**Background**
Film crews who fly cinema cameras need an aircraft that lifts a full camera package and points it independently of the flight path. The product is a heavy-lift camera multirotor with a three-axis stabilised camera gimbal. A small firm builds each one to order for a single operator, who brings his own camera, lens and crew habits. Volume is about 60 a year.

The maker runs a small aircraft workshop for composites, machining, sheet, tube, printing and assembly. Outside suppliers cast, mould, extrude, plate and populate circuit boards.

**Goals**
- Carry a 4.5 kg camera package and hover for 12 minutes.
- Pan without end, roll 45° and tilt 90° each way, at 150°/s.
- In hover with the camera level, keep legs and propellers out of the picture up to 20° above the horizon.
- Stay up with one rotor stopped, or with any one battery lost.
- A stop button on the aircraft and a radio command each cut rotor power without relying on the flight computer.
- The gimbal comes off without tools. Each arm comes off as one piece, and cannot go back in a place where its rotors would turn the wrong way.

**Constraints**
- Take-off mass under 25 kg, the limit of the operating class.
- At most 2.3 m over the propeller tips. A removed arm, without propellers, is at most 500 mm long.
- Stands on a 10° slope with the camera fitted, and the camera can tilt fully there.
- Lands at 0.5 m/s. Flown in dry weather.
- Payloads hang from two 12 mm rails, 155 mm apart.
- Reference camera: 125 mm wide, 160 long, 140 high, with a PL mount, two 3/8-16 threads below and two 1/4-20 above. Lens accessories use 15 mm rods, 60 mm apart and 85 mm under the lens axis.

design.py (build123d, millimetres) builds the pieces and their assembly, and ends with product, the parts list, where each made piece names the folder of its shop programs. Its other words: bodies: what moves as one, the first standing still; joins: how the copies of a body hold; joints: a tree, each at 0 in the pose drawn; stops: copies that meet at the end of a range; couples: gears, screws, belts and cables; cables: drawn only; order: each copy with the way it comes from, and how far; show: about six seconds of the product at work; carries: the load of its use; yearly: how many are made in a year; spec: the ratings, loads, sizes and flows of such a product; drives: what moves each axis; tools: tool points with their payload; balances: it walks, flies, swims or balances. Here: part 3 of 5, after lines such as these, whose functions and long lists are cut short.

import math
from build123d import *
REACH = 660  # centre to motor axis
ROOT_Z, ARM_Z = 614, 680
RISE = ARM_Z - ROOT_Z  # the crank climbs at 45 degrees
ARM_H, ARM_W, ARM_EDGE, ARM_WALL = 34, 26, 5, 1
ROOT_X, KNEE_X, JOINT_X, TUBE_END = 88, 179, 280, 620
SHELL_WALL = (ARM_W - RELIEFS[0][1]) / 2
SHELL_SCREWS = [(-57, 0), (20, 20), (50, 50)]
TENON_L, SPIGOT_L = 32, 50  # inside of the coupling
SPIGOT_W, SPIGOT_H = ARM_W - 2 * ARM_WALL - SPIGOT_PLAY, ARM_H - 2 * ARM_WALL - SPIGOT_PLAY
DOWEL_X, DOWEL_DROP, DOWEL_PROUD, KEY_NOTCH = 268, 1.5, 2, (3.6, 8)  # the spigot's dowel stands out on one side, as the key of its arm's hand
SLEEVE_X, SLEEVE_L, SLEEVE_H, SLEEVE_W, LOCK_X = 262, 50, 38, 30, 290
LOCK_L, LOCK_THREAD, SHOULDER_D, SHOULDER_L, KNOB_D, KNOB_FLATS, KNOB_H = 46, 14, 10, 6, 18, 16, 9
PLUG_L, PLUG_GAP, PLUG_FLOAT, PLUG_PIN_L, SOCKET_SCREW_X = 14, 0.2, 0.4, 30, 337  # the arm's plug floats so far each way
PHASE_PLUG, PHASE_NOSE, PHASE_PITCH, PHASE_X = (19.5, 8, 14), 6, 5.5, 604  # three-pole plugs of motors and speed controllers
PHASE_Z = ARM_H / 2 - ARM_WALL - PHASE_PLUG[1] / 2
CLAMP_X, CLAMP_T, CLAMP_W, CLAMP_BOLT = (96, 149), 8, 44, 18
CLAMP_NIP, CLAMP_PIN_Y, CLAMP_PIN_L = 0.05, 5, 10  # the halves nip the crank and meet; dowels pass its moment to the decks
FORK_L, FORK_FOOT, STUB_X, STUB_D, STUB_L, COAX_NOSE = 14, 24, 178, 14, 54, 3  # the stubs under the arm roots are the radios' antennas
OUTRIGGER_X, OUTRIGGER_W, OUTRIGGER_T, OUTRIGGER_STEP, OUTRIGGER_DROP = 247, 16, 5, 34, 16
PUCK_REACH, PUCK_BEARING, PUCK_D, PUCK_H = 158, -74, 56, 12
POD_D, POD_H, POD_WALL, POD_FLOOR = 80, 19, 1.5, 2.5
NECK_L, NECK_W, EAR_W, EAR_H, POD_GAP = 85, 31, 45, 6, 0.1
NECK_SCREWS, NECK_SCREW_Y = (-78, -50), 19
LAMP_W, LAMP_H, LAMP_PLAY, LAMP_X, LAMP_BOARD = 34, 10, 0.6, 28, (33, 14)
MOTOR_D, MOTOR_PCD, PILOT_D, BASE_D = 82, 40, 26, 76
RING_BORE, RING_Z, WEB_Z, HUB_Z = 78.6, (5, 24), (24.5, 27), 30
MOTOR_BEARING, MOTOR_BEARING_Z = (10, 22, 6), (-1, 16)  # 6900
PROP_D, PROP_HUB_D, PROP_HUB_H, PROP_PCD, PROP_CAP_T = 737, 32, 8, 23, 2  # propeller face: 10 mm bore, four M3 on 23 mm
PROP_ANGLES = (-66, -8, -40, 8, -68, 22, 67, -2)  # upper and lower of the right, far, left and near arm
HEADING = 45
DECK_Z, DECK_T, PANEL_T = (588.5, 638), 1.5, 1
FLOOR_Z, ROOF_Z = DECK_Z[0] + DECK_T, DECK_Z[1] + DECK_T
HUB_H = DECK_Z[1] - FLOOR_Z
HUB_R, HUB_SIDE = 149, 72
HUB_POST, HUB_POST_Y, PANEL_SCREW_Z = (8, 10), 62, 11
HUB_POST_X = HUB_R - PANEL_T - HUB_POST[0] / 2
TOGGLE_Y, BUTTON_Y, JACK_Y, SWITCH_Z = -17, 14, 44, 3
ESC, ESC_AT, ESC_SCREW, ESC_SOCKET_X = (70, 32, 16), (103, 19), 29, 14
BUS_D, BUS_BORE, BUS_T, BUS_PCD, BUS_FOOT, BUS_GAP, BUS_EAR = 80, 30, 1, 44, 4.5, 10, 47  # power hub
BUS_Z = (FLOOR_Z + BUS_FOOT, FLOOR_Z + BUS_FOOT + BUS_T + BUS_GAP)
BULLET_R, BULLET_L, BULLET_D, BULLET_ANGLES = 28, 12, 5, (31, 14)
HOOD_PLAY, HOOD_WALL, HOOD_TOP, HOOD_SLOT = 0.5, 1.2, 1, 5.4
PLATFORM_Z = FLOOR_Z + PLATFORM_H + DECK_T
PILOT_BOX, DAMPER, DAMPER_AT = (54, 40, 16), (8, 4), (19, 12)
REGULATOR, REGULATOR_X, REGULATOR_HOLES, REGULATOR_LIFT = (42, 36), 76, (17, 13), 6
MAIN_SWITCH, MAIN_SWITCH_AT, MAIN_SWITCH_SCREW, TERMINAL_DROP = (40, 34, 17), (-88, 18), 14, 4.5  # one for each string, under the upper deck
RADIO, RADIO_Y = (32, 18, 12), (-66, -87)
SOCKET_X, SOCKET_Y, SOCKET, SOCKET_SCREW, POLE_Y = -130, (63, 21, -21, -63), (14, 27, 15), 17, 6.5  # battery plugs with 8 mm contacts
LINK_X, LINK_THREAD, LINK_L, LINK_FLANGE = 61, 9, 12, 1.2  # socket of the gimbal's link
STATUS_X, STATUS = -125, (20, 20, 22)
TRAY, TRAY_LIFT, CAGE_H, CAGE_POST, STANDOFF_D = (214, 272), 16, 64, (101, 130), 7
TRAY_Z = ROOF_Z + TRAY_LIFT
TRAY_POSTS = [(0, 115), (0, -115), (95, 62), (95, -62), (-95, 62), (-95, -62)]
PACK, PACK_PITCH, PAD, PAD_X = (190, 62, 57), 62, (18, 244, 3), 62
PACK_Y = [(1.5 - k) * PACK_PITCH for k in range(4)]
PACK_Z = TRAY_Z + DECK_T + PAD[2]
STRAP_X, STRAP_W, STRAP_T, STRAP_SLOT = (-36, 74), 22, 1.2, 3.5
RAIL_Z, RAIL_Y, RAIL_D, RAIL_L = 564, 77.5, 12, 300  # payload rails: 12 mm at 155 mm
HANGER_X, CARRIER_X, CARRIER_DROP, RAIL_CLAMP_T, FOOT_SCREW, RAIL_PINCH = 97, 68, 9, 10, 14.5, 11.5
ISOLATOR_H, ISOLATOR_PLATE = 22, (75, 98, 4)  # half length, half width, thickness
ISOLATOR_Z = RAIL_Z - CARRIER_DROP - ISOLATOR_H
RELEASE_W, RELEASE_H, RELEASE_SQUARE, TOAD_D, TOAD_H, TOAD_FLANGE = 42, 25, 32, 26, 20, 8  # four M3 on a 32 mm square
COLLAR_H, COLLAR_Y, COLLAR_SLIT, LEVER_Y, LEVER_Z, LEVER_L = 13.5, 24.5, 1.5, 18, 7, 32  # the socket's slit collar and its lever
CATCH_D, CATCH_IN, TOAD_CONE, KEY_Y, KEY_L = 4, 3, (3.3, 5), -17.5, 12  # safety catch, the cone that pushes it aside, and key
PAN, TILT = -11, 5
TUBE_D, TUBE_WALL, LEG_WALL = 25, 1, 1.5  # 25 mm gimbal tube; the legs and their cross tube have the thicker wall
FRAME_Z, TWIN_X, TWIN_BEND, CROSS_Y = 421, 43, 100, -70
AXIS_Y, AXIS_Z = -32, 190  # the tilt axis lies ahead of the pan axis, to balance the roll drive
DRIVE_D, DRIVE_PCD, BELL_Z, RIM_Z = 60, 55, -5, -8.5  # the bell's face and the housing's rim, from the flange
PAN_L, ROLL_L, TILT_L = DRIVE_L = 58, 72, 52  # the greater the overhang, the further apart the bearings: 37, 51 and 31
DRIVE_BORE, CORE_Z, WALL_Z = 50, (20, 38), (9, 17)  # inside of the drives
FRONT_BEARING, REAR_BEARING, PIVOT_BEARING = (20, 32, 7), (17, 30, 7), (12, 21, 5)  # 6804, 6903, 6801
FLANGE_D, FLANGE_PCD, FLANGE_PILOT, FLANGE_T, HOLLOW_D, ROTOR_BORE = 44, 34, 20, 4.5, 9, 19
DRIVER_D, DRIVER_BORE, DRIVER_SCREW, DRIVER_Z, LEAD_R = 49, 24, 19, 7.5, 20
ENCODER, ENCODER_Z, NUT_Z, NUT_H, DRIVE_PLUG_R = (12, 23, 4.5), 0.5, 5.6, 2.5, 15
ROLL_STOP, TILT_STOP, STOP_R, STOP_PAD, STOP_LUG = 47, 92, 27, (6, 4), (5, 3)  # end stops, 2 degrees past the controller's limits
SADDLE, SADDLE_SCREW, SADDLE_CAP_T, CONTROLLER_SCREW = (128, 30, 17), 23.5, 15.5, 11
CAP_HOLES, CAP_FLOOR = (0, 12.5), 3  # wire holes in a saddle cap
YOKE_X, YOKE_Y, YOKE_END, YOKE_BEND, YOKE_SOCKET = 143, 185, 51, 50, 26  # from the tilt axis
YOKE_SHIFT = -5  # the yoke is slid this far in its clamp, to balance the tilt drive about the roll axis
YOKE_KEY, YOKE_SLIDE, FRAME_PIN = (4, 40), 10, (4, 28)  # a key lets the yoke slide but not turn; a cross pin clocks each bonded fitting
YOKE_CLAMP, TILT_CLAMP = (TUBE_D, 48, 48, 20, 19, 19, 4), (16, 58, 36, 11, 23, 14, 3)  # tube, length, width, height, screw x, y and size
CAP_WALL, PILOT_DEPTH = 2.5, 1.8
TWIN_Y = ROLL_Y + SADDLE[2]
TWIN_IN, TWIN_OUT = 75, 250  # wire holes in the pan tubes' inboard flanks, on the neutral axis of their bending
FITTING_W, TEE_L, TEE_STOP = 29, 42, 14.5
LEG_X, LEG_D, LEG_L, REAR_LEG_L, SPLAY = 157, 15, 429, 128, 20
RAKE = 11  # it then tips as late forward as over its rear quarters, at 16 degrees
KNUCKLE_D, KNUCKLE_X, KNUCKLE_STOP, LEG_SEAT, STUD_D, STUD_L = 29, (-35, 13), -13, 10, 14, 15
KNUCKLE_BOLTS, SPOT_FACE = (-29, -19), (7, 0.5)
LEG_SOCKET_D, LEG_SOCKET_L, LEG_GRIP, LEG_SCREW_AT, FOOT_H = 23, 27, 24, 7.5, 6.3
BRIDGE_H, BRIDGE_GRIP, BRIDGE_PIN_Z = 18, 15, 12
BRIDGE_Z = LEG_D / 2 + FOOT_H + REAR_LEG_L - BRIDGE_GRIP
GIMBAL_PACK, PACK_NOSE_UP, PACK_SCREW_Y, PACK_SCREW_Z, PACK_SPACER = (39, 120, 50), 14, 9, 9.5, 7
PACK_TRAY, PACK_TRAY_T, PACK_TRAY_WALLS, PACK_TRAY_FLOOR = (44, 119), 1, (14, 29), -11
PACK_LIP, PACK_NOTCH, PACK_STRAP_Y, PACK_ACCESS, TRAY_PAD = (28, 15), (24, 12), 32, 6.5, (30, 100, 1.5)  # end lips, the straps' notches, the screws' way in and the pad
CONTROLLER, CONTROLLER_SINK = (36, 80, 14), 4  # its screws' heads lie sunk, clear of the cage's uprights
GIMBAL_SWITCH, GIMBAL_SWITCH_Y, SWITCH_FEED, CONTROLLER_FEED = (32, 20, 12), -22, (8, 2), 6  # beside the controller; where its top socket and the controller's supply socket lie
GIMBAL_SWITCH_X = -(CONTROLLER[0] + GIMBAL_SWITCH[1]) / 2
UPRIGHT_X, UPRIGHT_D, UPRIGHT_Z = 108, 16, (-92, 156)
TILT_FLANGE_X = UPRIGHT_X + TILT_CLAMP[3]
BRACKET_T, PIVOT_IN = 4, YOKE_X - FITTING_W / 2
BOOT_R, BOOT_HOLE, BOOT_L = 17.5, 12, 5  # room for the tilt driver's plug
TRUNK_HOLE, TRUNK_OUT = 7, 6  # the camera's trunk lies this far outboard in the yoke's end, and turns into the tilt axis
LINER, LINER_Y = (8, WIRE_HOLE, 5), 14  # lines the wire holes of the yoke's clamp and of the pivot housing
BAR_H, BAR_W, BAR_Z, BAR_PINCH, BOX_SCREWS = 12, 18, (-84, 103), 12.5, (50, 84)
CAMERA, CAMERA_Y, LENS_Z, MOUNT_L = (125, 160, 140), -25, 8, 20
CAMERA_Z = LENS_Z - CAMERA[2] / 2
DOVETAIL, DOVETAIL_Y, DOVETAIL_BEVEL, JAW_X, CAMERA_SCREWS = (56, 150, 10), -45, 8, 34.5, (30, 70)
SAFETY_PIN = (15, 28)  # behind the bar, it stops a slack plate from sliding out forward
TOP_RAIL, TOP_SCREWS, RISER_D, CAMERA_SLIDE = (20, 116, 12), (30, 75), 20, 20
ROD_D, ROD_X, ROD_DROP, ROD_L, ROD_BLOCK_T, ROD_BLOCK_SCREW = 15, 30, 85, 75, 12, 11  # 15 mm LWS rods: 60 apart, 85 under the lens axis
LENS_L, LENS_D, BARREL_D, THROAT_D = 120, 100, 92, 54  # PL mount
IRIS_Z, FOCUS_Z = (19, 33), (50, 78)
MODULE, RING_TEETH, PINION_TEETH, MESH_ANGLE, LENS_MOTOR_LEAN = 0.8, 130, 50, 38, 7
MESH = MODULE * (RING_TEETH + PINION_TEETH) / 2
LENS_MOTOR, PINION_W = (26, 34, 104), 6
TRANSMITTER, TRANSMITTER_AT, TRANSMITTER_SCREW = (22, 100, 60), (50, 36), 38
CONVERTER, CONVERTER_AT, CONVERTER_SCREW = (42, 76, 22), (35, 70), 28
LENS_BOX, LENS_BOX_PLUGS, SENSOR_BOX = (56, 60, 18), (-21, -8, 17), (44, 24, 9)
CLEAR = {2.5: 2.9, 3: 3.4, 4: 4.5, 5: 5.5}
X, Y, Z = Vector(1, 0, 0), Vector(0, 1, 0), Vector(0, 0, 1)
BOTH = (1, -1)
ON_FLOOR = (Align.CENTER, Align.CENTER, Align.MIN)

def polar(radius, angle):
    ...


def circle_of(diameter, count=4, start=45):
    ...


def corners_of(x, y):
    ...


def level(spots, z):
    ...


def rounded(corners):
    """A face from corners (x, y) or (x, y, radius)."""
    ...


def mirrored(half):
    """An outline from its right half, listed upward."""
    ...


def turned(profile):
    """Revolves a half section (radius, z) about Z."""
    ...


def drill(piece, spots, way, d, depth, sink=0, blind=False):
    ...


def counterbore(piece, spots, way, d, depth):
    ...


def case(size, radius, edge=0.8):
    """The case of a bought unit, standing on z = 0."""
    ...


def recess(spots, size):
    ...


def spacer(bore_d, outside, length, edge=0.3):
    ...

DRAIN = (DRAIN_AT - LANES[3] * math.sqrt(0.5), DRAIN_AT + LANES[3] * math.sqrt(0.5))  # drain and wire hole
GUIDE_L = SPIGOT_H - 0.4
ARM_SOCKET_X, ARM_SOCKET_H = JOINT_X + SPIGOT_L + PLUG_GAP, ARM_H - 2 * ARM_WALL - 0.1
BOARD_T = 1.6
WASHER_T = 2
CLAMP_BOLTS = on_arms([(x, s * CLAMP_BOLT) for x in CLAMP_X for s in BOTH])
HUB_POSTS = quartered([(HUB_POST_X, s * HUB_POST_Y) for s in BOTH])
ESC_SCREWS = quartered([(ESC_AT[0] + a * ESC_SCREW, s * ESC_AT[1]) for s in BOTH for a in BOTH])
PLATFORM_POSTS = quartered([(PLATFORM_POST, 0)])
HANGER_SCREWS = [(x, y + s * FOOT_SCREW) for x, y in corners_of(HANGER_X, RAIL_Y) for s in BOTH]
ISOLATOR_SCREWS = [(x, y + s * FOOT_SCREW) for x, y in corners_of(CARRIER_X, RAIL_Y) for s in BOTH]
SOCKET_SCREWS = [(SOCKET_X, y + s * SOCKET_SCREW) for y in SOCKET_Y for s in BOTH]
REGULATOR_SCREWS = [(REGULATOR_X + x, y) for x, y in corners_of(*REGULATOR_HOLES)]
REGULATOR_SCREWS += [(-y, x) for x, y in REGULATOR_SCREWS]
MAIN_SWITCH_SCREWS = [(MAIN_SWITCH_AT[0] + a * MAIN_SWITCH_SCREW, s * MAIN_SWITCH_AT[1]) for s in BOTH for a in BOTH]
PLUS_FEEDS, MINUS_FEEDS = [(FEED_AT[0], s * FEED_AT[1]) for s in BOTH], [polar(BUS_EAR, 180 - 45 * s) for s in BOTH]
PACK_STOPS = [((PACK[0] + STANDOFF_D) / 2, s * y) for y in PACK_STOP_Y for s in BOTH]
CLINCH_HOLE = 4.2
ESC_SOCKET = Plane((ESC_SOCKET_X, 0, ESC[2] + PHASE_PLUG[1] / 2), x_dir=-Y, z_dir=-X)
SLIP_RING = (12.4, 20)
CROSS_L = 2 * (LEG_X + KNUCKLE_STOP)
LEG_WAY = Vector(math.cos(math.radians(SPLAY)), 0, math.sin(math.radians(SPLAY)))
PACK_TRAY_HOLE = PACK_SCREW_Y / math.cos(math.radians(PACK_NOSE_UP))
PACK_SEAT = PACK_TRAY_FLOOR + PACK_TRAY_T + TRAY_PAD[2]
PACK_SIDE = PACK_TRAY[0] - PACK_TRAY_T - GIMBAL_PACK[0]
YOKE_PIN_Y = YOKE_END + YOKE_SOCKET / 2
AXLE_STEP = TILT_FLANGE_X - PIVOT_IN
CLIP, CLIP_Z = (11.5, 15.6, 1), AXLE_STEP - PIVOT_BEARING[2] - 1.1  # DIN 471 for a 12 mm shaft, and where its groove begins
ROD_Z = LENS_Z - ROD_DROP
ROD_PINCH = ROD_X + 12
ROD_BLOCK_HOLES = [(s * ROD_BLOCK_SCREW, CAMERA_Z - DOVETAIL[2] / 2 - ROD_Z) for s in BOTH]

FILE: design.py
CAMERA_TOP = CAMERA_Z + CAMERA[2]


def make_riser():
    return spacer(CLEAR[5], RISER_D, BAR_Z[1] - CAMERA_TOP - TOP_RAIL[2])


# ================================================================ Camera package

TRANSMITTER_SCREWS = [(TRANSMITTER_AT[0] + s * TRANSMITTER_SCREW, TRANSMITTER_AT[1]) for s in BOTH]


CONVERTER_SCREWS = [(CONVERTER_AT[0], CONVERTER_AT[1] + s * CONVERTER_SCREW) for s in BOTH]


def make_camera():
    """In the cage's frame; the lens mount is PL."""
    width, length, height = CAMERA
    front = Plane((0, CAMERA_Y, LENS_Z), x_dir=X, z_dir=-Y)
    with BuildPart() as piece:
        with BuildSketch(front):
            RectangleRounded(width, height, 22)
        extrude(amount=-length)
        ends = piece.edges().group_by(Axis.Y)
        chamfer(ends[0] + ends[-1], 5)
        with BuildSketch(front):
            RectangleRounded(104, 108, 26)
        extrude(amount=6)
        with BuildSketch(front):
            Circle(44)
        extrude(amount=MOUNT_L)
        with BuildSketch(front.offset(10)), PolarLocations(47, 2, 40):  # ears of the lock ring
            RectangleRounded(18, 10, 3)
        extrude(amount=8)
        with BuildSketch(front.offset(MOUNT_L)):
            Circle(THROAT_D / 2)
        extrude(amount=-30, mode=Mode.SUBTRACT)
        recess([(s * width / 2, y, LENS_Z - 14) for s in BOTH for y in range(50, 120, 10)], (4, 5, 52))  # cooling slots
        recess([(x, CAMERA_Y + length, LENS_Z) for x in range(-30, 31, 10)], (5, 4, 80))
        with BuildSketch(Plane.YZ.offset(width / 2)), Locations(*[(0, LENS_Z + z) for z in (-24, -4, 16, 36)]):  # buttons
            Circle(5)
        extrude(amount=1.5)
        drill(piece, [(0, y, CAMERA_Z) for y in CAMERA_SCREWS], Z, 9.525, 11)
        drill(piece, [(0, y, CAMERA_TOP) for y in TOP_SCREWS], -Z, 6.35, 10)
        drill(piece, [(-width / 2, y, z) for y, z in TRANSMITTER_SCREWS], X, 4, 10)
        drill(piece, level(CONVERTER_SCREWS, CAMERA_TOP), -Z, 4, 10)
    return piece.part


def make_lens():
    """Along Z from its flange."""
    r, neck, track = LENS_D / 2, THROAT_D / 2, BARREL_D / 2 - 3
    tracks = [p for low, high in (IRIS_Z, FOCUS_Z) for p in ((BARREL_D / 2, low), (track, low), (track, high), (BARREL_D / 2, high))]
    with BuildPart() as piece:
        turned([(0, -14), (neck - 1, -14), (neck, -13), (neck, 0), (34, 0), (34, 6), (BARREL_D / 2, 14), *tracks, (BARREL_D / 2, 86), (r, 92), (r, LENS_L - 1), (r - 1, LENS_L), (r - 3, LENS_L),
                (GLASS_D / 2, GLASS_Z + 2), (GLASS_D / 2, GLASS_Z), (0, GLASS_Z)])
    return piece.part


GLASS_D, GLASS_Z = 54, 96


def make_front_glass():
    with BuildPart() as piece:
        with BuildSketch(Plane.XZ):
            with BuildLine():
                rim = Polyline((0, 9), (0, 0), (GLASS_D / 2, 0), (GLASS_D / 2, 2))
                RadiusArc(rim @ 1, rim @ 0, -56)
            make_face()
        revolve(axis=Axis.Z)
    return piece.part


def gear_outline(teeth):
    """Involute teeth of 20 degrees, with 0.06 of backlash each; one tooth points along X."""
    pitch = MODULE * teeth / 2
    base, points = pitch * math.cos(math.radians(20)), []
    involute = lambda r: math.tan(math.acos(min(base / r, 1))) - math.acos(min(base / r, 1))
    flank = [(r, math.degrees((math.pi * MODULE / 2 - 0.06) / 2 / pitch + involute(pitch) - involute(r))) for r in (pitch - 1.25 * MODULE, pitch, pitch + MODULE)]
    for k in range(teeth):
        points += [polar(r, 360 * k / teeth - a) for r, a in flank] + [polar(r, 360 * k / teeth + a) for r, a in reversed(flank)]
    return points


def lens_ring(span):
    length = span[1] - span[0]
    with BuildPart() as piece:
        with BuildSketch(Plane.XY.offset(-4)):
            Polygon(*gear_outline(RING_TEETH), align=None)
        extrude(amount=8)
        Cylinder(LENS_D / 2 - 1, length - 0.1)
        Cylinder(BARREL_D / 2 - 2.97, length, mode=Mode.SUBTRACT)
    return piece.part


# The rod, as a lens motor sees it from its gear's axis
ROD_FROM_GEAR = Vector(ROD_X - polar(MESH, -MESH_ANGLE)[0], -ROD_DROP - polar(MESH, -MESH_ANGLE)[1]).rotate(Axis.Z, LENS_MOTOR_LEAN)
MOTOR_SOCKET = (LENS_MOTOR[0] / 2 + 6, -62)


def make_lens_motor():
    """The gear turns about Z, centred on z = 0; the body hangs along -Y, with its rod clamp on one side and its socket on the other."""
    width, depth, length = LENS_MOTOR
    with BuildPart() as piece:
        with BuildSketch(Plane.XY.offset(-PINION_W / 2 - 2)):
            add(rounded(mirrored([(width / 2, -length, 3), (width / 2, width / 2, width / 2)])))
        extrude(amount=-depth)
        with BuildSketch(Plane.XY.offset(-15)):
            with Locations(ROD_FROM_GEAR):
                Circle(ROD_D / 2 + 3.5)
                with Locations((0, -14)):
                    RectangleRounded(9, 14, 2)
                Circle(ROD_D / 2, mode=Mode.SUBTRACT)
            with Locations((MOTOR_SOCKET[0] - 1, MOTOR_SOCKET[1] + 14)):
                RectangleRounded(14, 28, 2)
        extrude(amount=-14)
        drill(piece, [(*MOTOR_SOCKET, -22)], Y, 7, 8)
        drill(piece, [(0, 0, -PINION_W / 2 - 2)], -Z, 6.04, 8)
    return piece.part


def make_lens_pinion():
    with BuildPart() as piece:
        with BuildSketch(Plane.XY.offset(-PINION_W / 2)):
            Polygon(*gear_outline(PINION_TEETH), align=None)
        extrude(amount=PINION_W)
        turned([(0, -13), (3, -13), (3, -5), (7, -5), (7, 4.5), (0, 4.5)])
    return piece.part


LEMO_L = 30


def make_lemo_plug():
    with BuildPart() as piece:
        turned([(0, -8), (3.5, -8), (3.5, 0), (4.75, 0), (4.75, 18), (3.8, 19), (3.8, 23), (2.2, LEMO_L), (0, LEMO_L)])
    return piece.part


def make_transmitter():
    """Its flat side lies on z = 0; two stub antennas point down."""
    thick, length, height = TRANSMITTER
    with BuildPart() as piece:
        case((length, height, thick), 5, 2)
        recess([(x, 0, thick) for x in range(-24, 25, 6)], (2.5, height - 14, 3))
        with Locations(*[(s * 28, -height / 2 - 24, thick / 2) for s in BOTH]):
            Cylinder(4, 50, rotation=(90, 0, 0))
        drill(piece, [(s * TRANSMITTER_SCREW, 0, 0) for s in BOTH], Z, CLEAR[4], thick)
    return piece.part


def make_power_converter():
    with BuildPart() as piece:
        case(CONVERTER, 5, 2)
        recess([(0, y, CONVERTER[2]) for y in range(-18, 19, 6)], (CONVERTER[0] - 8, 2.5, 4))
        counterbore(piece, [(0, s * CONVERTER_SCREW, CONVERTER[2]) for s in BOTH], -Z, 8, CONVERTER[2] - 12)
        drill(piece, [(0, s * CONVERTER_SCREW, 0) for s in BOTH], Z, CLEAR[4], 12)
    return piece.part


BOX_SCREW = (BOX_SCREWS[1] - BOX_SCREWS[0]) / 2
LENS_BOX_ROW = 20


def make_lens_controller():
    with BuildPart() as piece:
        case(LENS_BOX, 4, 1.5)
        drill(piece, [(s * BOX_SCREW, 0, 0) for s in BOTH], Z, CLEAR[3], LENS_BOX[2])
        drill(piece, [(x, LENS_BOX_ROW, LENS_BOX[2]) for x in LENS_BOX_PLUGS], -Z, 7, 8)
    return piece.part


def make_inertial_sensor():
    with BuildPart() as piece:
        case(SENSOR_BOX, 3)
        drill(piece, [(s * BOX_SCREW, 0, 0) for s in BOTH], Z, CLEAR[3], SENSOR_BOX[2])
    return piece.part


# ================================================================ Standard parts

def screw(d, length, head, key):
    """head: its half section above the bearing face, or below it if countersunk."""
    top = max(z for _, z in head)
    with BuildPart() as piece:
        turned([(0, -length), (0.38 * d, -length), (d / 2, 0.12 * d - length), *head, (0, top)])
        if key:
            with BuildSketch(Plane.XY.offset(top)):
                RegularPolygon(key / 2, 6, major_radius=False)
            extrude(amount=-0.35 * d, mode=Mode.SUBTRACT)
    return piece.part


def cap_screw(d, length):
    """ISO 4762"""
    r, key = {2.5: (2.25, 2), 3: (2.75, 2.5), 4: (3.5, 3), 5: (4.25, 4), 6.35: (4.75, 4.76)}[d]
    return screw(d, length, [(d / 2, 0), (r, 0), (r, 0.9 * d), (r - 0.1 * d, d)], key)


def button_screw(d, length):
    """ISO 7380"""
    r, key = {2.5: (2.35, 1.5), 3: (2.85, 2), 4: (3.8, 2.5), 9.525: (8, 5.56)}[d]
    high = min(0.55 * d, 5)
    return screw(d, length, [(d / 2, 0), (r, 0), (r, 0.15 * high), (0.85 * r, 0.55 * high), (0.48 * r, high)], key)


def countersunk_screw(d, length):
    """ISO 10642"""
    return screw(d, length, [(d / 2, -0.62 * d), (1.12 * d, 0)], 2)


def thumb_screw(d, length, knob):
    """Head as DIN 464"""
    return screw(d, length, [(d / 2, 0), (d, 0), (d, 1.3 * d), (knob / 2 - 0.4, 1.3 * d), (knob / 2, 1.3 * d + 0.4), (knob / 2, 2.2 * d - 0.4), (knob / 2 - 0.4, 2.2 * d)], 0)


def nut(d, flats, high, collar=0):
    """A hexagon nut; collar: the whole height with the nylon insert of ISO 10511."""
    with BuildPart() as piece:
        with BuildSketch():
            RegularPolygon(flats / 2, 6, major_radius=False)
        extrude(amount=high)
        if collar:
            Cylinder(flats / 2 - 0.3, collar, align=ON_FLOOR)
        Cylinder(d / 2, max(high, collar), align=ON_FLOOR, mode=Mode.SUBTRACT)
    return piece.part


def clinch_standoff():
    with BuildPart() as piece:
        turned([(1.5, 0), (CLINCH_HOLE / 2, 0), (CLINCH_HOLE / 2, REGULATOR_LIFT), (1.5, REGULATOR_LIFT)])
    return piece.part


def dowel(d, length):
    return spacer(0, d, length)


def bearing_ring(sizes, outer):
    d, big, width = sizes
    split = d + 0.315 * (big - d)
    return spacer(split + 0.6, big, width) if outer else spacer(d, split, width)


# ================================================================ Places

def frame(origin, z=Z, x=None):
    return Plane(Vector(origin), x_dir=x, z_dir=z).location


def along(x, z):
    """On an arm's axis: Z outward, Y up."""
    return frame((x, 0, z), X, Y)


def within(frames, *places):
    return [f * p for f in frames for p in places]


def heads(frames, spots, z, out=1):
    """Screws whose heads bear at z and face up (1) or down (-1)."""
    return within(frames, *[frame((x, y, z), Z * out) for x, y in spots])


def point(place, *xyz):
    return (place * Pos(*xyz)).position


def way(place, direction):
    return point(place, *direction) - place.position


FLIP = Rot(180, 0, 0)
BODY, GIMBAL = Rot(0, 0, HEADING), Rot(0, 0, PAN)
ARMS = [Rot(0, 0, 90 * k) for k in range(4)]  # right, far, left, near
SIDES = within([BODY], *ARMS)  # nose, port, tail, starboard
CRANKS = within(ARMS, frame((KNEE_X, 0, ROOT_Z), -Y, X))
PODS = within(ARMS, Pos(REACH, 0, ARM_Z), Pos(REACH, 0, ARM_Z) * FLIP)  # upper and lower of each arm
MOTORS = within(PODS, Pos(0, 0, POD_H))
BELLS = [m * Rot(0, 0, (PROP_ANGLES[k] - 90 * (k // 2)) * BOTH[k % 2]) for k, m in enumerate(MOTORS)]
PROPS = [Pos(point(m, 0, 0, HUB_Z + PROP_HUB_H / 2)) * Rot(0, 0, a) for m, a in zip(MOTORS, PROP_ANGLES)]
ANTICLOCKWISE, CLOCKWISE = (0, 3, 4, 7), (1, 2, 5, 6)
LAMPS = within(ARMS, along(REACH + LAMP_X, ARM_Z - LAMP_PLAY / 2))
PHASE_JOINTS = within(PODS, along(PHASE_X - REACH, PHASE_Z))
ESCS = within(SIDES, *[Pos(ESC_AT[0], s * ESC_AT[1], FLOOR_Z) for s in BOTH])
STUBS = within(ARMS, Pos(STUB_X, 0, ROOT_Z - FORK_FOOT))
SLEEVES = within(ARMS, along(SLEEVE_X, ARM_Z))
OUTRIGGER = Pos(OUTRIGGER_X, 0, ARM_Z + FORK_FOOT) * Rot(0, 0, PUCK_BEARING) * Pos(PUCK_REACH / 2, 0, 0)
PUCK = OUTRIGGER * Pos(PUCK_REACH / 2, 0, OUTRIGGER_T - OUTRIGGER_DROP)
CLAMPS = within(ARMS, *[along(x, ROOT_Z) * Rot(0, 0, turn) for turn in (180, 0) for x in CLAMP_X])  # two lower and two upper halves on each arm
LINK = BODY * Pos(LINK_X, 0, DECK_Z[0]) * FLIP
PANELS = within(SIDES, along(HUB_R - PANEL_T, ROOT_Z))
SWITCHES = PANELS[2] * Pos(0, SWITCH_Z, PANEL_T)
HANGERS = within([BODY], *[frame((x, y, RAIL_Z), X, -Y) for x, y in corners_of(HANGER_X, RAIL_Y)])
CARRIERS = within([BODY], *[frame((x, y, RAIL_Z), X * math.copysign(1, y), Y * math.copysign(1, y)) for x, y in corners_of(CARRIER_X, RAIL_Y)])
RELEASE = BODY * Pos(0, 0, ISOLATOR_Z - ISOLATOR_PLATE[2] - RELEASE_H)
TOAD = RELEASE * Pos(0, 0, -TOAD_FLANGE)

SADDLES = [GIMBAL * Pos(0, 0, FRAME_Z), GIMBAL * frame((0, TWIN_Y, AXIS_Z), -Y, X)]
YOKE = GIMBAL * Pos(YOKE_SHIFT, AXIS_Y, AXIS_Z)
CAGE = YOKE * Rot(TILT, 0, 0)
BRACKET = YOKE * frame((TILT_FLANGE_X + TILT_L, 0, 0), -X, Z)
DRIVES = [*within(SADDLES, Pos(0, 0, SADDLE[2])), BRACKET * Rot(0, 0, 180)]  # pan, roll, tilt
NOSES = [drive * Pos(0, 0, length) for drive, length in zip(DRIVES, DRIVE_L)]
SHAFTS = [TOAD * Pos(0, 0, -PAN_L), DRIVES[1], CAGE * frame((TILT_FLANGE_X + TILT_L, 0, 0), -X, Z)]
FLANGES = [shaft * Pos(0, 0, length) for shaft, length in zip(SHAFTS, DRIVE_L)]
TWINS = [GIMBAL * Pos(s * TWIN_X, CROSS_Y + TEE_STOP, FRAME_Z) for s in BOTH]
TEES = [GIMBAL * frame((s * TWIN_X, CROSS_Y, FRAME_Z), X, -Z) for s in BOTH]
KNUCKLES = [GIMBAL * frame((s * LEG_X, CROSS_Y, FRAME_Z), X * s, Vector(0, *polar(1, 270 - RAKE))) for s in BOTH]
KNUCKLE_PINS = [knuckle * frame((0, 0, z), -Y * s) for knuckle, s in zip(KNUCKLES, BOTH) for z in KNUCKLE_BOLTS]
LEG_SOCKETS = within(KNUCKLES, frame(LEG_WAY * LEG_SEAT, LEG_WAY, LEG_WAY.rotate(Axis.Y, 90)))
FRONT_LEGS = within(LEG_SOCKETS, Pos(0, 0, LEG_SOCKET_L - LEG_GRIP))
BRIDGE = GIMBAL * Pos(0, TWIN_Y, BRIDGE_Z)
REAR_LEG = BRIDGE * Pos(0, 0, BRIDGE_GRIP) * FLIP * Rot(0, 0, -90)
PACK_TRAYS = [SADDLES[0] * Pos(s * (SADDLE[0] / 2 + PACK_SPACER), 0, PACK_SCREW_Z) * Rot(-PACK_NOSE_UP, 0, 0) * Rot(0, 0, 90 - 90 * s) for s in BOTH]
CONTROLLER_AT = SADDLES[0] * Pos(0, 0, -SADDLE_CAP_T) * FLIP
GIMBAL_SWITCH_AT = SADDLES[0] * Pos(GIMBAL_SWITCH_X, GIMBAL_SWITCH_Y, -SADDLE_CAP_T - (CONTROLLER[2] + GIMBAL_SWITCH[2]) / 2) * Rot(0, 0, -90)
YOKE_HUB = YOKE * frame((-YOKE_SHIFT, YOKE_Y, 0), Y, X)
PIVOT = YOKE * frame((-YOKE_X, 0, 0), X, -Z)
TILT_HUBS = [CAGE * frame((s * UPRIGHT_X, 0, 0), X * s, Z) for s in BOTH]
AXLE = CAGE * frame((-TILT_FLANGE_X, 0, 0), X, Z)
BARS = [CAGE * Pos(0, 0, BAR_Z[0]), CAGE * Pos(0, 0, BAR_Z[1] + BAR_H) * Rot(0, 180, 0)]
PLATE = CAGE * Pos(0, 0, CAMERA_Z - DOVETAIL[2])
ROD_BLOCK = CAGE * frame((0, DOVETAIL_Y, ROD_Z), -Y, X)

LENS = CAGE * frame((0, CAMERA_Y - MOUNT_L, LENS_Z), -Y, X)
RING_PLANES = [LENS * Pos(0, 0, sum(FOCUS_Z) / 2), LENS * Pos(0, 0, sum(IRIS_Z) / 2) * Rot(0, 180, 0)]
LENS_MOTORS = within(RING_PLANES, Pos(*polar(MESH, -MESH_ANGLE)) * Rot(0, 0, -LENS_MOTOR_LEAN))
RADIO_BOX = CAGE * frame((-CAMERA[0] / 2, *TRANSMITTER_AT), -X, -Y)
UNDER_BAR = [BARS[0] * Pos(s * sum(BOX_SCREWS) / 2, 0, 0) * FLIP for s in BOTH]
LEMOS = [UNDER_BAR[1] * Pos(x, LENS_BOX_ROW, LENS_BOX[2]) for x in LENS_BOX_PLUGS] + within(LENS_MOTORS, frame((*MOTOR_SOCKET, -22), -Y))
BOX_HOLES = [(s * BOX_SCREW, 0) for s in BOTH]
FLANGE_HOLES = circle_of(FLANGE_PCD)
DRIVER_HOLES = [(0, s * DRIVER_SCREW) for s in BOTH]

AT = {
    "Lower deck": [BODY * Pos(0, 0, DECK_Z[0])],
    "Upper deck": [BODY * Pos(0, 0, DECK_Z[1])],
    "Hub post": within(SIDES, *[Pos(HUB_POST_X, s * HUB_POST_Y, ROOT_Z) for s in BOTH]),
    "Side panel": [PANELS[k] for k in (0, 1, 3)],
    "Switch panel": [PANELS[2]],
    "Lower deck screw": heads([BODY], HUB_POSTS + PLATFORM_POSTS, DECK_Z[0], -1),
    "Upper deck screw": heads([BODY], HUB_POSTS, ROOF_Z),
    "Panel screw": heads(PANELS, corners_of(HUB_POST_Y, PANEL_SCREW_Z), PANEL_T),
    "Arming switch": [SWITCHES * Pos(-TOGGLE_Y, 0, 0)],
    "Stop button": [SWITCHES * Pos(-BUTTON_Y, 0, 0)],
    "Service socket": [SWITCHES * Pos(-JACK_Y, 0, 0)],
    "Panel nut": [SWITCHES * Pos(-y, 0, 0) for y in (TOGGLE_Y, BUTTON_Y, JACK_Y)],
    "Speed controller": ESCS,
    "Controller plug": within(ESCS, ESC_SOCKET.location),
    "Speed controller screw": heads([BODY], ESC_SCREWS, DECK_Z[0], -1),
    "Bus foot": heads([BODY], circle_of(BUS_PCD), FLOOR_Z),
    "Minus plate": [BODY * Pos(0, 0, BUS_Z[0])],
    "Bus spacer": heads([BODY], circle_of(BUS_PCD), BUS_Z[0] + BUS_T),
    "Plus plate": [BODY * Pos(0, 0, BUS_Z[1])],
    "Bullet socket": within(SIDES, *[Rot(0, 0, s * BULLET_ANGLES[0]) * Pos(BULLET_R, 0, BUS_Z[0] + BUS_T) for s in BOTH])
    + within(SIDES, *[Rot(0, 0, s * BULLET_ANGLES[1]) * Pos(BULLET_R, 0, BUS_Z[1]) * FLIP for s in BOTH]),
    "Feed socket": heads([BODY], MINUS_FEEDS, BUS_Z[0] + BUS_T) + heads([BODY], PLUS_FEEDS, BUS_Z[1] + BUS_T),
    "Hub hood": [BODY * Pos(0, 0, BUS_Z[1] + BUS_T)],
    "Bus screw": heads([BODY], circle_of(BUS_PCD), DECK_Z[0], -1),
    "Bus nut": heads([BODY], circle_of(BUS_PCD), BUS_Z[1] + BUS_T + HOOD_TOP),
    "Link socket": [LINK],
    "Link nut": [BODY * Pos(LINK_X, 0, FLOOR_Z)],
    "Link plug": [LINK * Pos(0, 0, LINK_FLANGE)],
    "Platform grommet": [BODY * Pos(0, 0, PLATFORM_Z - DECK_T)],
    "Platform post": heads([BODY], PLATFORM_POSTS, FLOOR_Z),
    "Platform": [BODY * Pos(0, 0, PLATFORM_Z - DECK_T)],
    "Platform screw": heads([BODY], PLATFORM_POSTS, PLATFORM_Z),
    "Clinch standoff": heads([BODY], REGULATOR_SCREWS, PLATFORM_Z - DECK_T),
    "Regulator board": within(SIDES[:2], Pos(REGULATOR_X, 0, PLATFORM_Z - DECK_T + REGULATOR_LIFT)),
    "Regulator screw": heads([BODY], REGULATOR_SCREWS, PLATFORM_Z - DECK_T + REGULATOR_LIFT + BOARD_T),
    "Damper": heads([BODY], corners_of(*DAMPER_AT), PLATFORM_Z),
    "Flight controller": [BODY * Pos(0, 0, PLATFORM_Z + DAMPER[1])],
    "Main switch": [BODY * Pos(MAIN_SWITCH_AT[0], s * MAIN_SWITCH_AT[1], DECK_Z[1]) * FLIP for s in BOTH],
    "Main switch screw": heads([BODY], MAIN_SWITCH_SCREWS, ROOF_Z),
    "Control receiver": [BODY * Pos(0, RADIO_Y[0], PLATFORM_Z)],
    "Telemetry radio": [BODY * Pos(0, RADIO_Y[1], PLATFORM_Z)],
    "Status light": [BODY * Pos(STATUS_X, 0, DECK_Z[0]) * FLIP],
    "Pack socket": [BODY * Pos(SOCKET_X, y, ROOF_Z) for y in SOCKET_Y],
    "Pack socket screw": heads([BODY], SOCKET_SCREWS, DECK_Z[1], -1),
    "Pack plug": [BODY * Pos(SOCKET_X, y, ROOF_Z + SOCKET[2]) for y in SOCKET_Y],
    "Tray post": heads([BODY], TRAY_POSTS, ROOF_Z),
    "Tray post screw": heads([BODY], TRAY_POSTS, DECK_Z[1], -1),
    "Battery tray": [BODY * Pos(0, 0, TRAY_Z)],
    "Tray screw": heads([BODY], TRAY_POSTS, TRAY_Z + DECK_T),
    "Cage post": heads([BODY], corners_of(*CAGE_POST), TRAY_Z + DECK_T),
    "Cage post screw": heads([BODY], corners_of(*CAGE_POST), TRAY_Z, -1),
    "Battery lid": [BODY * Pos(0, 0, TRAY_Z + DECK_T + CAGE_H)],
    "Lid screw": heads([BODY], corners_of(*CAGE_POST), TRAY_Z + DECK_T + CAGE_H + DECK_T),
    "Grip pad": [BODY * Pos(s * PAD_X, 0, TRAY_Z + DECK_T) for s in BOTH],
    "Pack stop": heads([BODY], PACK_STOPS, TRAY_Z + DECK_T),
    "Pack stop screw": heads([BODY], PACK_STOPS, TRAY_Z, -1),
    "Flight pack": [BODY * Pos(0, y, PACK_Z) for y in PACK_Y],
    "Length strap": [BODY * Pos(0, y, TRAY_Z) for y in PACK_Y],
    "Flight pack strap": [BODY * Pos(x, 0, TRAY_Z) * Rot(0, 0, 90) for x in STRAP_X],

    "Root clamp": CLAMPS,
    "Clamp dowel": within(CLAMPS, frame((CLAMP_PIN_Y, HUB_H / 2 - CLAMP_PIN_L - 0.2, 0), Y)),
    "Clamp bolt": heads([BODY], CLAMP_BOLTS, ROOF_Z),
    "Clamp nut": heads([BODY], CLAMP_BOLTS, DECK_Z[0], -1),
    "Crank shell": CRANKS,
    "Crank back shell": CRANKS,
    "Shell screw": heads(CRANKS, SHELL_SCREWS, ARM_W / 2),
    "Spigot": within(ARMS, along(JOINT_X, ARM_Z)),
    "Spigot dowel": [crank * Pos(DOWEL_X - KNEE_X, RISE - DOWEL_DROP, -ARM_W / 2 - DOWEL_PROUD * (k % 2)) for k, crank in enumerate(CRANKS)],
    "Screw guide": within(ARMS, Pos(LOCK_X, 0, ARM_Z - GUIDE_L / 2)),
    "Plug pin": within(ARMS, Pos(JOINT_X + SPIGOT_L - PLUG_L / 2, 0, ARM_Z - PLUG_PIN_L / 2)),
    "Arm plug": within(ARMS, along(JOINT_X + SPIGOT_L, ARM_Z)),
    "Fork": [*within(ARMS, along(STUB_X, ROOT_Z)), along(OUTRIGGER_X, ARM_Z) * Rot(0, 0, 180)],
    "Control antenna": STUBS[::2],
    "Telemetry antenna": STUBS[1::2],
    "Antenna grommet": [CRANKS[0] * Pos(*DRAIN, ARM_W / 2 - SHELL_WALL)],
    "Outrigger": [OUTRIGGER],
    "Outrigger screw": [OUTRIGGER * Pos(-PUCK_REACH / 2, 0, OUTRIGGER_T)],
    "Antenna": [PUCK],
    "Arm tube": within(ARMS, along(JOINT_X, ARM_Z)),
    "Sleeve": SLEEVES[::2],
    "Mirrored sleeve": SLEEVES[1::2],
    "Arm socket": within(ARMS, along(ARM_SOCKET_X, ARM_Z)),
    "Arm socket screw": within(ARMS, Pos(SOCKET_SCREW_X, 0, ARM_Z + ARM_H / 2)),
    "Motor socket": PHASE_JOINTS,
    "Motor plug": PHASE_JOINTS,
    "Lock screw": within(ARMS, Pos(LOCK_X, 0, ARM_Z + SPIGOT_H / 2)),
    "Lock nut": within(ARMS, Pos(LOCK_X, 0, ARM_Z - SLEEVE_H / 2) * FLIP),
    "Pod half": PODS,
    "Pod screw": heads(PODS, [(x, NECK_SCREW_Y) for x in NECK_SCREWS], EAR_H),
    "Lamp lens": LAMPS,
    "Lamp board": within(LAMPS, Pos(0, 0, -BOARD_T)),

    "Motor base": MOTORS,
    "Motor screw": heads(MOTORS, circle_of(MOTOR_PCD), -POD_FLOOR, -1),
    "Motor stator": MOTORS,
    "Motor bearing outer": within(MOTORS, *[Pos(0, 0, z) for z in MOTOR_BEARING_Z]),
    "Motor bearing inner": within(MOTORS, *[Pos(0, 0, z) for z in MOTOR_BEARING_Z]),
    "Bearing spacer": within(MOTORS, Pos(0, 0, MOTOR_BEARING_Z[0] + MOTOR_BEARING[2])),
    "Motor shaft": BELLS,
    "Motor cap": BELLS,
    "Magnet ring": BELLS,
    "Shaft washer": within(MOTORS, Pos(0, 0, MOTOR_BEARING_Z[0]) * FLIP),
    "Shaft screw": within(MOTORS, Pos(0, 0, MOTOR_BEARING_Z[0] - WASHER_T) * FLIP),
    "Anticlockwise propeller": [PROPS[k] for k in ANTICLOCKWISE],
    "Clockwise propeller": [PROPS[k] for k in CLOCKWISE],
    "Propeller cap": within(BELLS, Pos(0, 0, HUB_Z + PROP_HUB_H)),
    "Propeller screw": heads(BELLS, circle_of(PROP_PCD), HUB_Z + PROP_HUB_H + PROP_CAP_T),

    "Rail hanger": HANGERS,
    "Hanger screw": heads([BODY], HANGER_SCREWS, FLOOR_Z),
    "Rail": [BODY * frame((-RAIL_L / 2, s * RAIL_Y, RAIL_Z), X) for s in BOTH],
    "Rail plug": [BODY * frame((x, y, RAIL_Z), X * x) for x, y in corners_of(RAIL_L / 2, RAIL_Y)],
    "Rail carrier": CARRIERS,
    "Rail pinch screw": within(HANGERS + CARRIERS, frame((7.5, RAIL_PINCH, 0), X)),
    "Carrier screw": heads([BODY], ISOLATOR_SCREWS, RAIL_Z - CARRIER_DROP + 4),
    "Isolator": [BODY * Pos(x, y, ISOLATOR_Z) for x, y in corners_of(CARRIER_X, RAIL_Y)],
    "Isolator plate": [RELEASE * Pos(0, 0, RELEASE_H)],
    "Isolator grommet": [RELEASE * Pos(0, 0, RELEASE_H)],
    "Isolator screw": heads([RELEASE], ISOLATOR_SCREWS, RELEASE_H, -1),
    "Release socket": [RELEASE],
    "Release screw": heads([BODY], corners_of(RELEASE_SQUARE / 2, RELEASE_SQUARE / 2), ISOLATOR_Z),
    "Release lever": [RELEASE * frame((RELEASE_W / 2, LEVER_Y, LEVER_Z), X, Y)],
    "Release catch": [RELEASE * frame((RELEASE_W / 2, 0, LEVER_Z), X, Y)],
    "Release plug": [TOAD],
    "Release key": [TOAD * Pos(0, KEY_Y, 0)],
    "Slip ring": [TOAD * Pos(0, 0, TOAD_FLANGE + TOAD_H - SLIP_RING[1])],
    "Slip ring rotor": [TOAD * Pos(0, 0, TOAD_FLANGE + TOAD_H - SLIP_RING[1])],

    "Drive housing": DRIVES[:1],
    "Roll housing": DRIVES[1:2],
    "Tilt housing": DRIVES[2:],
    "Drive stator": DRIVES,
    "Drive bell": NOSES,
    "Bell screw": heads(NOSES, circle_of(DRIVE_PCD), BELL_Z),
    "Stop pin": within(NOSES[1:], Pos(0, STOP_R, RIM_Z)),
    "Stop pad": within(NOSES[1:], Pos(0, STOP_R, BELL_Z)),
    "Front bearing outer": within(NOSES, Pos(0, 0, BELL_Z - FRONT_BEARING[2])),
    "Front bearing inner": within(NOSES, Pos(0, 0, BELL_Z - FRONT_BEARING[2])),
    "Rear bearing outer": within(DRIVES, Pos(0, 0, WALL_Z[0])),
    "Rear bearing inner": within(DRIVES, Pos(0, 0, WALL_Z[0])),
    "Drive shaft": SHAFTS[:1],
    "Roll shaft": SHAFTS[1:2],
    "Tilt shaft": SHAFTS[2:],
    "Drive rotor": SHAFTS,
    "Encoder magnet": within(SHAFTS, Pos(0, 0, ENCODER_Z)),
    "Shaft nut": within(SHAFTS, Pos(0, 0, NUT_Z)),
    "Wave spring": within(SHAFTS, Pos(0, 0, (NUT_Z + NUT_H + WALL_Z[0]) / 2)),
    "Driver washer": heads(DRIVES, DRIVER_HOLES, WALL_Z[0], -1),
    "Driver board": within(DRIVES, Pos(0, 0, DRIVER_Z) * FLIP),
    "Driver screw": heads(DRIVES, DRIVER_HOLES, DRIVER_Z - BOARD_T, -1),
    "Drive screw": heads(DRIVES, circle_of(DRIVE_PCD), -BRACKET_T, -1),
    "Flange screw": heads([*FLANGES, AXLE], FLANGE_HOLES, 4),

    "Saddle": SADDLES,
    "Saddle cap": SADDLES,
    "Saddle bolt": heads(SADDLES, [(s * SADDLE_SCREW, 0) for s in BOTH], -10, -1),
    "Pan tube": TWINS[:1],
    "Mirrored pan tube": TWINS[1:],
    "Wire bush": [GIMBAL * frame((s * (TWIN_X - TUBE_D / 2 + CAP_FLOOR), y, z), -X * s) for s in BOTH for y, z in ((TWIN_IN, FRAME_Z), (TWIN_Y, TWIN_OUT))]
    + heads(SADDLES[1:], [(x, 0) for x in CAP_HOLES], CAP_FLOOR - SADDLE_CAP_T, -1),
    "Pan tube plug": [BRIDGE * Pos(s * TWIN_X, 0, 0) * FLIP for s in BOTH],
    "Tee": TEES,
    "Cross tube": [GIMBAL * frame((-CROSS_L / 2, CROSS_Y, FRAME_Z), X, -Z)],
    "Frame pin": within([*within(TEES, frame((0, 0, 0), -X)), *[BRIDGE * frame((s * TWIN_X, 0, BRIDGE_PIN_Z), Y) for s in BOTH], *[YOKE * Pos(s * YOKE_X, YOKE_PIN_Y, 0) for s in BOTH]],
                        Pos(0, 0, -FRAME_PIN[1] / 2)),
    "Knuckle": KNUCKLES,
    "Knuckle bolt": within(KNUCKLE_PINS, Pos(0, 0, KNUCKLE_D / 2 - SPOT_FACE[1])),
    "Knuckle nut": within(KNUCKLE_PINS, Pos(0, 0, SPOT_FACE[1] - KNUCKLE_D / 2) * FLIP),
    "Leg socket": LEG_SOCKETS,
    "Front leg": FRONT_LEGS,
    "Bridge": [BRIDGE],
    "Rear leg": [REAR_LEG],
    "Foot": [*within(FRONT_LEGS, Pos(0, 0, LEG_L)), REAR_LEG * Pos(0, 0, REAR_LEG_L)],
    "Leg screw": within([*FRONT_LEGS, REAR_LEG], frame((LEG_SOCKET_D / 2, 0, LEG_SCREW_AT), X)),
    "Pack spacer": within(PACK_TRAYS, *[frame((0, s * PACK_TRAY_HOLE, 0), -X) for s in BOTH]),
    "Pack tray": PACK_TRAYS,
    "Pack tray screw": within(PACK_TRAYS, *[frame((PACK_TRAY_T, s * PACK_TRAY_HOLE, 0), X) for s in BOTH]),
    "Tray pad": within(PACK_TRAYS, Pos(PACK_TRAY[0] / 2, 0, PACK_SEAT - TRAY_PAD[2])),
    "Gimbal pack": within(PACK_TRAYS, Pos(PACK_SIDE + GIMBAL_PACK[0] / 2, 0, PACK_SEAT)),
    "Gimbal pack strap": within(PACK_TRAYS, *[Pos(0, s * PACK_STRAP_Y, 0) for s in BOTH]),
    "Gimbal controller": [CONTROLLER_AT],
    "Gimbal controller screw": heads([CONTROLLER_AT], [(0, s * CONTROLLER_SCREW) for s in BOTH], CONTROLLER[2] - CONTROLLER_SINK),
    "Gimbal switch": [GIMBAL_SWITCH_AT],

    "Yoke clamp": [YOKE_HUB],
    "Yoke cap": [YOKE_HUB],
    "Yoke cap screw": heads([YOKE_HUB], corners_of(*YOKE_CLAMP[4:6]), -YOKE_CLAMP[6] - 1, -1),
    "Yoke": [YOKE],
    "Yoke key": [YOKE * Pos(-YOKE_SHIFT, YOKE_Y, -YOKE_KEY[1] / 2)],
    "Tilt bracket": [BRACKET],
    "Tilt boot": [BRACKET * Pos(-BOOT_R, 0, -BRACKET_T)],
    "Pivot housing": [PIVOT],
    "Wire liner": [YOKE_HUB * Pos(0, 0, YOKE_CLAMP[3] - PILOT_DEPTH - LINER[2]), PIVOT * frame((0, LINER_Y, 1 - TRUNK_OUT), Y)],
    "Pivot bearing outer": [AXLE * Pos(0, 0, AXLE_STEP - PIVOT_BEARING[2])],
    "Pivot bearing inner": [AXLE * Pos(0, 0, AXLE_STEP - PIVOT_BEARING[2])],
    "Pivot axle": [AXLE],
    "Circlip": [AXLE * Pos(0, 0, CLIP_Z + 0.05)],
    "Tilt clamp": TILT_HUBS,
    "Tilt cap": TILT_HUBS,
    "Tilt cap screw": heads(TILT_HUBS, corners_of(*TILT_CLAMP[4:6]), -TILT_CLAMP[6] - 1, -1),
    "Trunk bush": [TILT_HUBS[1] * Pos(0, 0, TILT_CLAMP[3] - PILOT_DEPTH) * FLIP],
    "Upright": [CAGE * Pos(s * UPRIGHT_X, 0, UPRIGHT_Z[0]) for s in BOTH],
    "Upright plug": [*[CAGE * Pos(s * UPRIGHT_X, 0, UPRIGHT_Z[1]) for s in BOTH], CAGE * Pos(-UPRIGHT_X, 0, UPRIGHT_Z[0]) * FLIP],
    "Bumper": [CAGE * Pos(UPRIGHT_X, 0, UPRIGHT_Z[0])],
    "Cage bar": BARS,
    "Bar pinch screw": within(BARS, *[frame((s * (UPRIGHT_X + BAR_PINCH), -7.5, BAR_H / 2), -Y) for s in BOTH]),
    "Jaw": [PLATE, PLATE * Rot(0, 0, 180)],
    "Jaw screw": heads(BARS[:1], [(s * JAW_X, 0) for s in BOTH], 0, -1),
    "Camera plate": [PLATE],
    "Safety pin": [PLATE * Pos(*SAFETY_PIN, 0)],
    "Camera screw": heads([PLATE], [(0, y) for y in CAMERA_SCREWS], 5.5, -1),
    "Camera": [CAGE],
    "Top rail": [CAGE * Pos(0, 0, CAMERA_TOP)],
    "Top rail screw": heads([CAGE], [(0, y) for y in TOP_SCREWS], CAMERA_TOP + TOP_RAIL[2] - 7),
    "Riser": [CAGE * Pos(0, 0, CAMERA_TOP + TOP_RAIL[2])],
    "Top thumb screw": [BARS[1] * FLIP],
    "Rod block": [ROD_BLOCK],
    "Rod block screw": heads([ROD_BLOCK], ROD_BLOCK_HOLES, ROD_BLOCK_T),
    "Rod pinch screw": [ROD_BLOCK * frame((s * ROD_PINCH, -7.5, ROD_BLOCK_T / 2), -Y) for s in BOTH],
    "Lens rod": [ROD_BLOCK * Pos(s * ROD_X, 0, 0) for s in BOTH],
    "Lens": [LENS],
    "Front glass": [LENS * Pos(0, 0, GLASS_Z)],
    "Focus ring": [RING_PLANES[0] * Rot(0, 0, -MESH_ANGLE)],
    "Iris ring": [RING_PLANES[1] * Rot(0, 0, -MESH_ANGLE)],
    "Lens motor": LENS_MOTORS,
    "Lens pinion": within(LENS_MOTORS, Rot(0, 0, 180 - MESH_ANGLE + LENS_MOTOR_LEAN + 180 / PINION_TEETH)),
    "Video transmitter": [RADIO_BOX],
    "Transmitter screw": heads([RADIO_BOX], [(s * TRANSMITTER_SCREW, 0) for s in BOTH], TRANSMITTER[0]),
    "Power converter": [CAGE * Pos(*CONVERTER_AT, CAMERA_TOP)],
    "Converter screw": heads([CAGE], CONVERTER_SCREWS, CAMERA_TOP + 12),
    "Inertial sensor": UNDER_BAR[:1],
    "Sensor screw": heads(UNDER_BAR[:1], BOX_HOLES, SENSOR_BOX[2]),
    "Lens controller": UNDER_BAR[1:],
    "Lens controller screw": heads(UNDER_BAR[1:], BOX_HOLES, LENS_BOX[2]),
    "Push-pull plug": LEMOS,
}


def copies(name, piece):
    return [place * piece for place in AT[name]]


# ================================================================ Pieces

def male(d, pitch, length):
    return {"male": True, "d": d, "pitch": pitch, "from": [0, 0, 0], "to": [0, 0, -length]}


def female(d, pitch, start, end):
    return {"male": False, "d": d, "pitch": pitch, "from": list(start), "to": list(end)}


AL6, AL7, BLACK, PLASTIC = "aluminium 6061-T6", "aluminium 7075-T6", "#1c1c1e anodised", "#161618 plastic"
PIECES = {}


def made(material, finish, *names, **more):
    PIECES.update({n: {"folder": n.lower().replace(" ", "_"), "material": material, "finish": finish, **more} for n in names})


def bought(what, *names, **more):
    PIECES.update({n: {"bought": what, **more} for n in names})


made(AL7, BLACK, "Lower deck", "Upper deck", "Side panel", "Switch panel", "Battery tray", "Battery lid", "Outrigger", "Isolator plate", "Propeller cap",
     "Crank shell", "Crank back shell", "Motor base", "Motor cap", "Release socket", "Release plug", "Pivot axle", "Leg socket", "Root clamp", "Spigot", "Front leg", "Yoke cap", "Bearing spacer")
made(AL6, BLACK, "Hub post", "Platform", "Platform post", "Tray post", "Pack stop", "Cage post", "Pod half", "Rail hanger", "Rail carrier", "Rail", "Drive housing", "Roll housing", "Tilt housing", "Drive bell",
     "Saddle", "Saddle cap", "Pan tube", "Mirrored pan tube", "Tee", "Cross tube", "Knuckle", "Rear leg", "Bridge", "Pack spacer", "Yoke", "Yoke clamp", "Tilt bracket", "Pivot housing",
     "Tilt clamp", "Tilt cap", "Upright", "Cage bar", "Jaw", "Camera plate", "Top rail", "Riser", "Rod block")
made(AL6, "aluminium", "Sleeve", "Mirrored sleeve", "Lens rod")
made(AL6, BLACK, "Fork", threads=[female(5, 0.8, (0, -FORK_FOOT, 0), (0, -ARM_H / 2, 0))])
made(AL7, "#c8201c anodised", "Lock screw", threads=[{**male(5, 0.8, LOCK_L), "from": [0, 0, LOCK_THREAD - LOCK_L]}])
made(AL7, BLACK, "Drive shaft", "Roll shaft", "Tilt shaft", threads=[{**male(REAR_BEARING[0], 1, 0), "from": [0, 0, ENCODER_Z + ENCODER[2]], "to": [0, 0, WALL_Z[0]]}])
made("aluminium 6063-T6", BLACK, "Arm tube")
made("aluminium 5052-H32", BLACK, "Pack tray")
made("stainless steel 420", "stainless steel", "Motor shaft")
made("stainless steel 303", "stainless steel", "Shaft washer")
made("copper", "gold", "Minus plate", "Plus plate")
made("acetal (POM)", "white plastic", "Bus foot", "Bus spacer", "Screw guide")
made("ABS", PLASTIC, "Hub hood")
made("PA6", PLASTIC, "Bumper")
made("rubber EPDM", "black rubber", "Grip pad", "Tray pad")
made("ABS", "#9dffb0 plastic", "Lamp lens")
made("FR4", "green plastic", "Lamp board", "Regulator board", "Driver board")

bought("ISO7380 M3x8", "Lower deck screw", "Upper deck screw", "Panel screw", "Platform screw", "Tray post screw", "Tray screw", "Cage post screw", "Pack stop screw", "Lid screw", "Hanger screw", "Isolator screw", finish="blackened steel")
bought("ISO7380 M3x6", "Speed controller screw", "Regulator screw", "Pack socket screw", "Main switch screw", "Arm socket screw", finish="blackened steel")
bought("ISO7380 M3x16", "Propeller screw", finish="blackened steel")
bought("ISO7380 M3x14", "Pack tray screw", finish="blackened steel")
bought("ISO7380 M4x8", "Shaft screw", finish="blackened steel")
bought("ISO7380 M2.5x10", "Bell screw", "Driver screw", finish="blackened steel")
bought("ISO7380 M3x35", "Knuckle bolt", finish="blackened steel")
bought("ISO4762 M3x8", "Carrier screw", "Flange screw", finish="blackened steel")
bought("ISO4762 M3x10", "Release screw", "Drive screw", "Tilt cap screw", finish="blackened steel")
bought("ISO4762 M3x12", "Pod screw", finish="blackened steel")
bought("ISO4762 M3x16", "Rail pinch screw", "Bar pinch screw", "Rod pinch screw", "Sensor screw", "Gimbal controller screw", finish="blackened steel")
bought("ISO4762 M3x25", "Lens controller screw", finish="blackened steel")
bought("ISO4762 M4x8", "Motor screw", finish="blackened steel")
bought("ISO4762 M4x12", "Yoke cap screw", finish="blackened steel")
bought("ISO4762 M4x20", "Jaw screw", "Rod block screw", "Converter screw", finish="blackened steel")
bought("ISO4762 M4x30", "Transmitter screw", finish="blackened steel")
bought("ISO4762 M4x60", "Clamp bolt", finish="blackened steel")
bought("ISO4762 M5x20", "Saddle bolt", finish="blackened steel")
bought("ISO10642 M3x20", "Shell screw", finish="blackened steel")
bought("ISO10511 M4", "Clamp nut")
bought("ISO7040 M5", "Lock nut", finish="#c8201c anodised")
bought("ISO10511 M3", "Knuckle nut", finish="blackened steel")
bought("ISO2338 3x28", "Spigot dowel")
bought("ISO2338 3x30", "Plug pin")
bought("ISO2338 3x12", "Release key")
bought("hardened dowel pin ISO 8734 3 m6 x 8", "Stop pin", material="bearing steel 100Cr6", finish="steel")
bought("ISO2338 4x28", "Frame pin")
bought("ISO2338 4x40", "Yoke key")
bought("ISO2338 3x10", "Clamp dowel")
bought("STANDOFF M3x6", "Clinch standoff")
bought("nylon spacer 2.7 x 6 x 1.5", "Driver washer", material="PA6", finish="white plastic")
# Each bearing is two rings, one for each body; its balls and shields are left out
bought("BEARING 6900", "Motor bearing outer", "Motor bearing inner")
bought("BEARING 6804", "Front bearing outer", "Front bearing inner")
bought("BEARING 6903", "Rear bearing outer", "Rear bearing inner")
bought("BEARING 6801", "Pivot bearing outer", "Pivot bearing inner")
bought("ISO4035 M6x0.75", "Panel nut")
for name, what, finish in (("Arming switch", "locking toggle switch 28 V 3 A", "nickel"), ("Stop button", "latching push switch 28 V 1 A", "red plastic"), ("Service socket", "3.5 mm service jack", "nickel")):
    bought(f"{what}, M6 x 0.75 bush", name, material="brass C360", finish=finish, grams=5, threads=[{**male(6, 0.75, PANEL_T), "from": [0, 0, 4.5]}])
bought("nylon button head screw M3x25", "Bus screw", material="PA6", finish="black plastic", threads=[male(3, 0.5, 25)])

bought("self-locking nylon nut M3", "Bus nut", material="PA6", finish="black plastic", threads=[female(3, 0.5, (0, 0, 0), (0, 0, 4))])
bought("keyed push-pull panel socket, size 0B, M9 x 0.6", "Link socket", material="brass C360", finish="chrome", grams=4, threads=[male(LINK_THREAD, 0.6, LINK_L)])
bought("panel nut M9 x 0.6", "Link nut", material="brass C360", finish="nickel", threads=[female(LINK_THREAD, 0.6, (0, 0, 0), (0, 0, 2))])
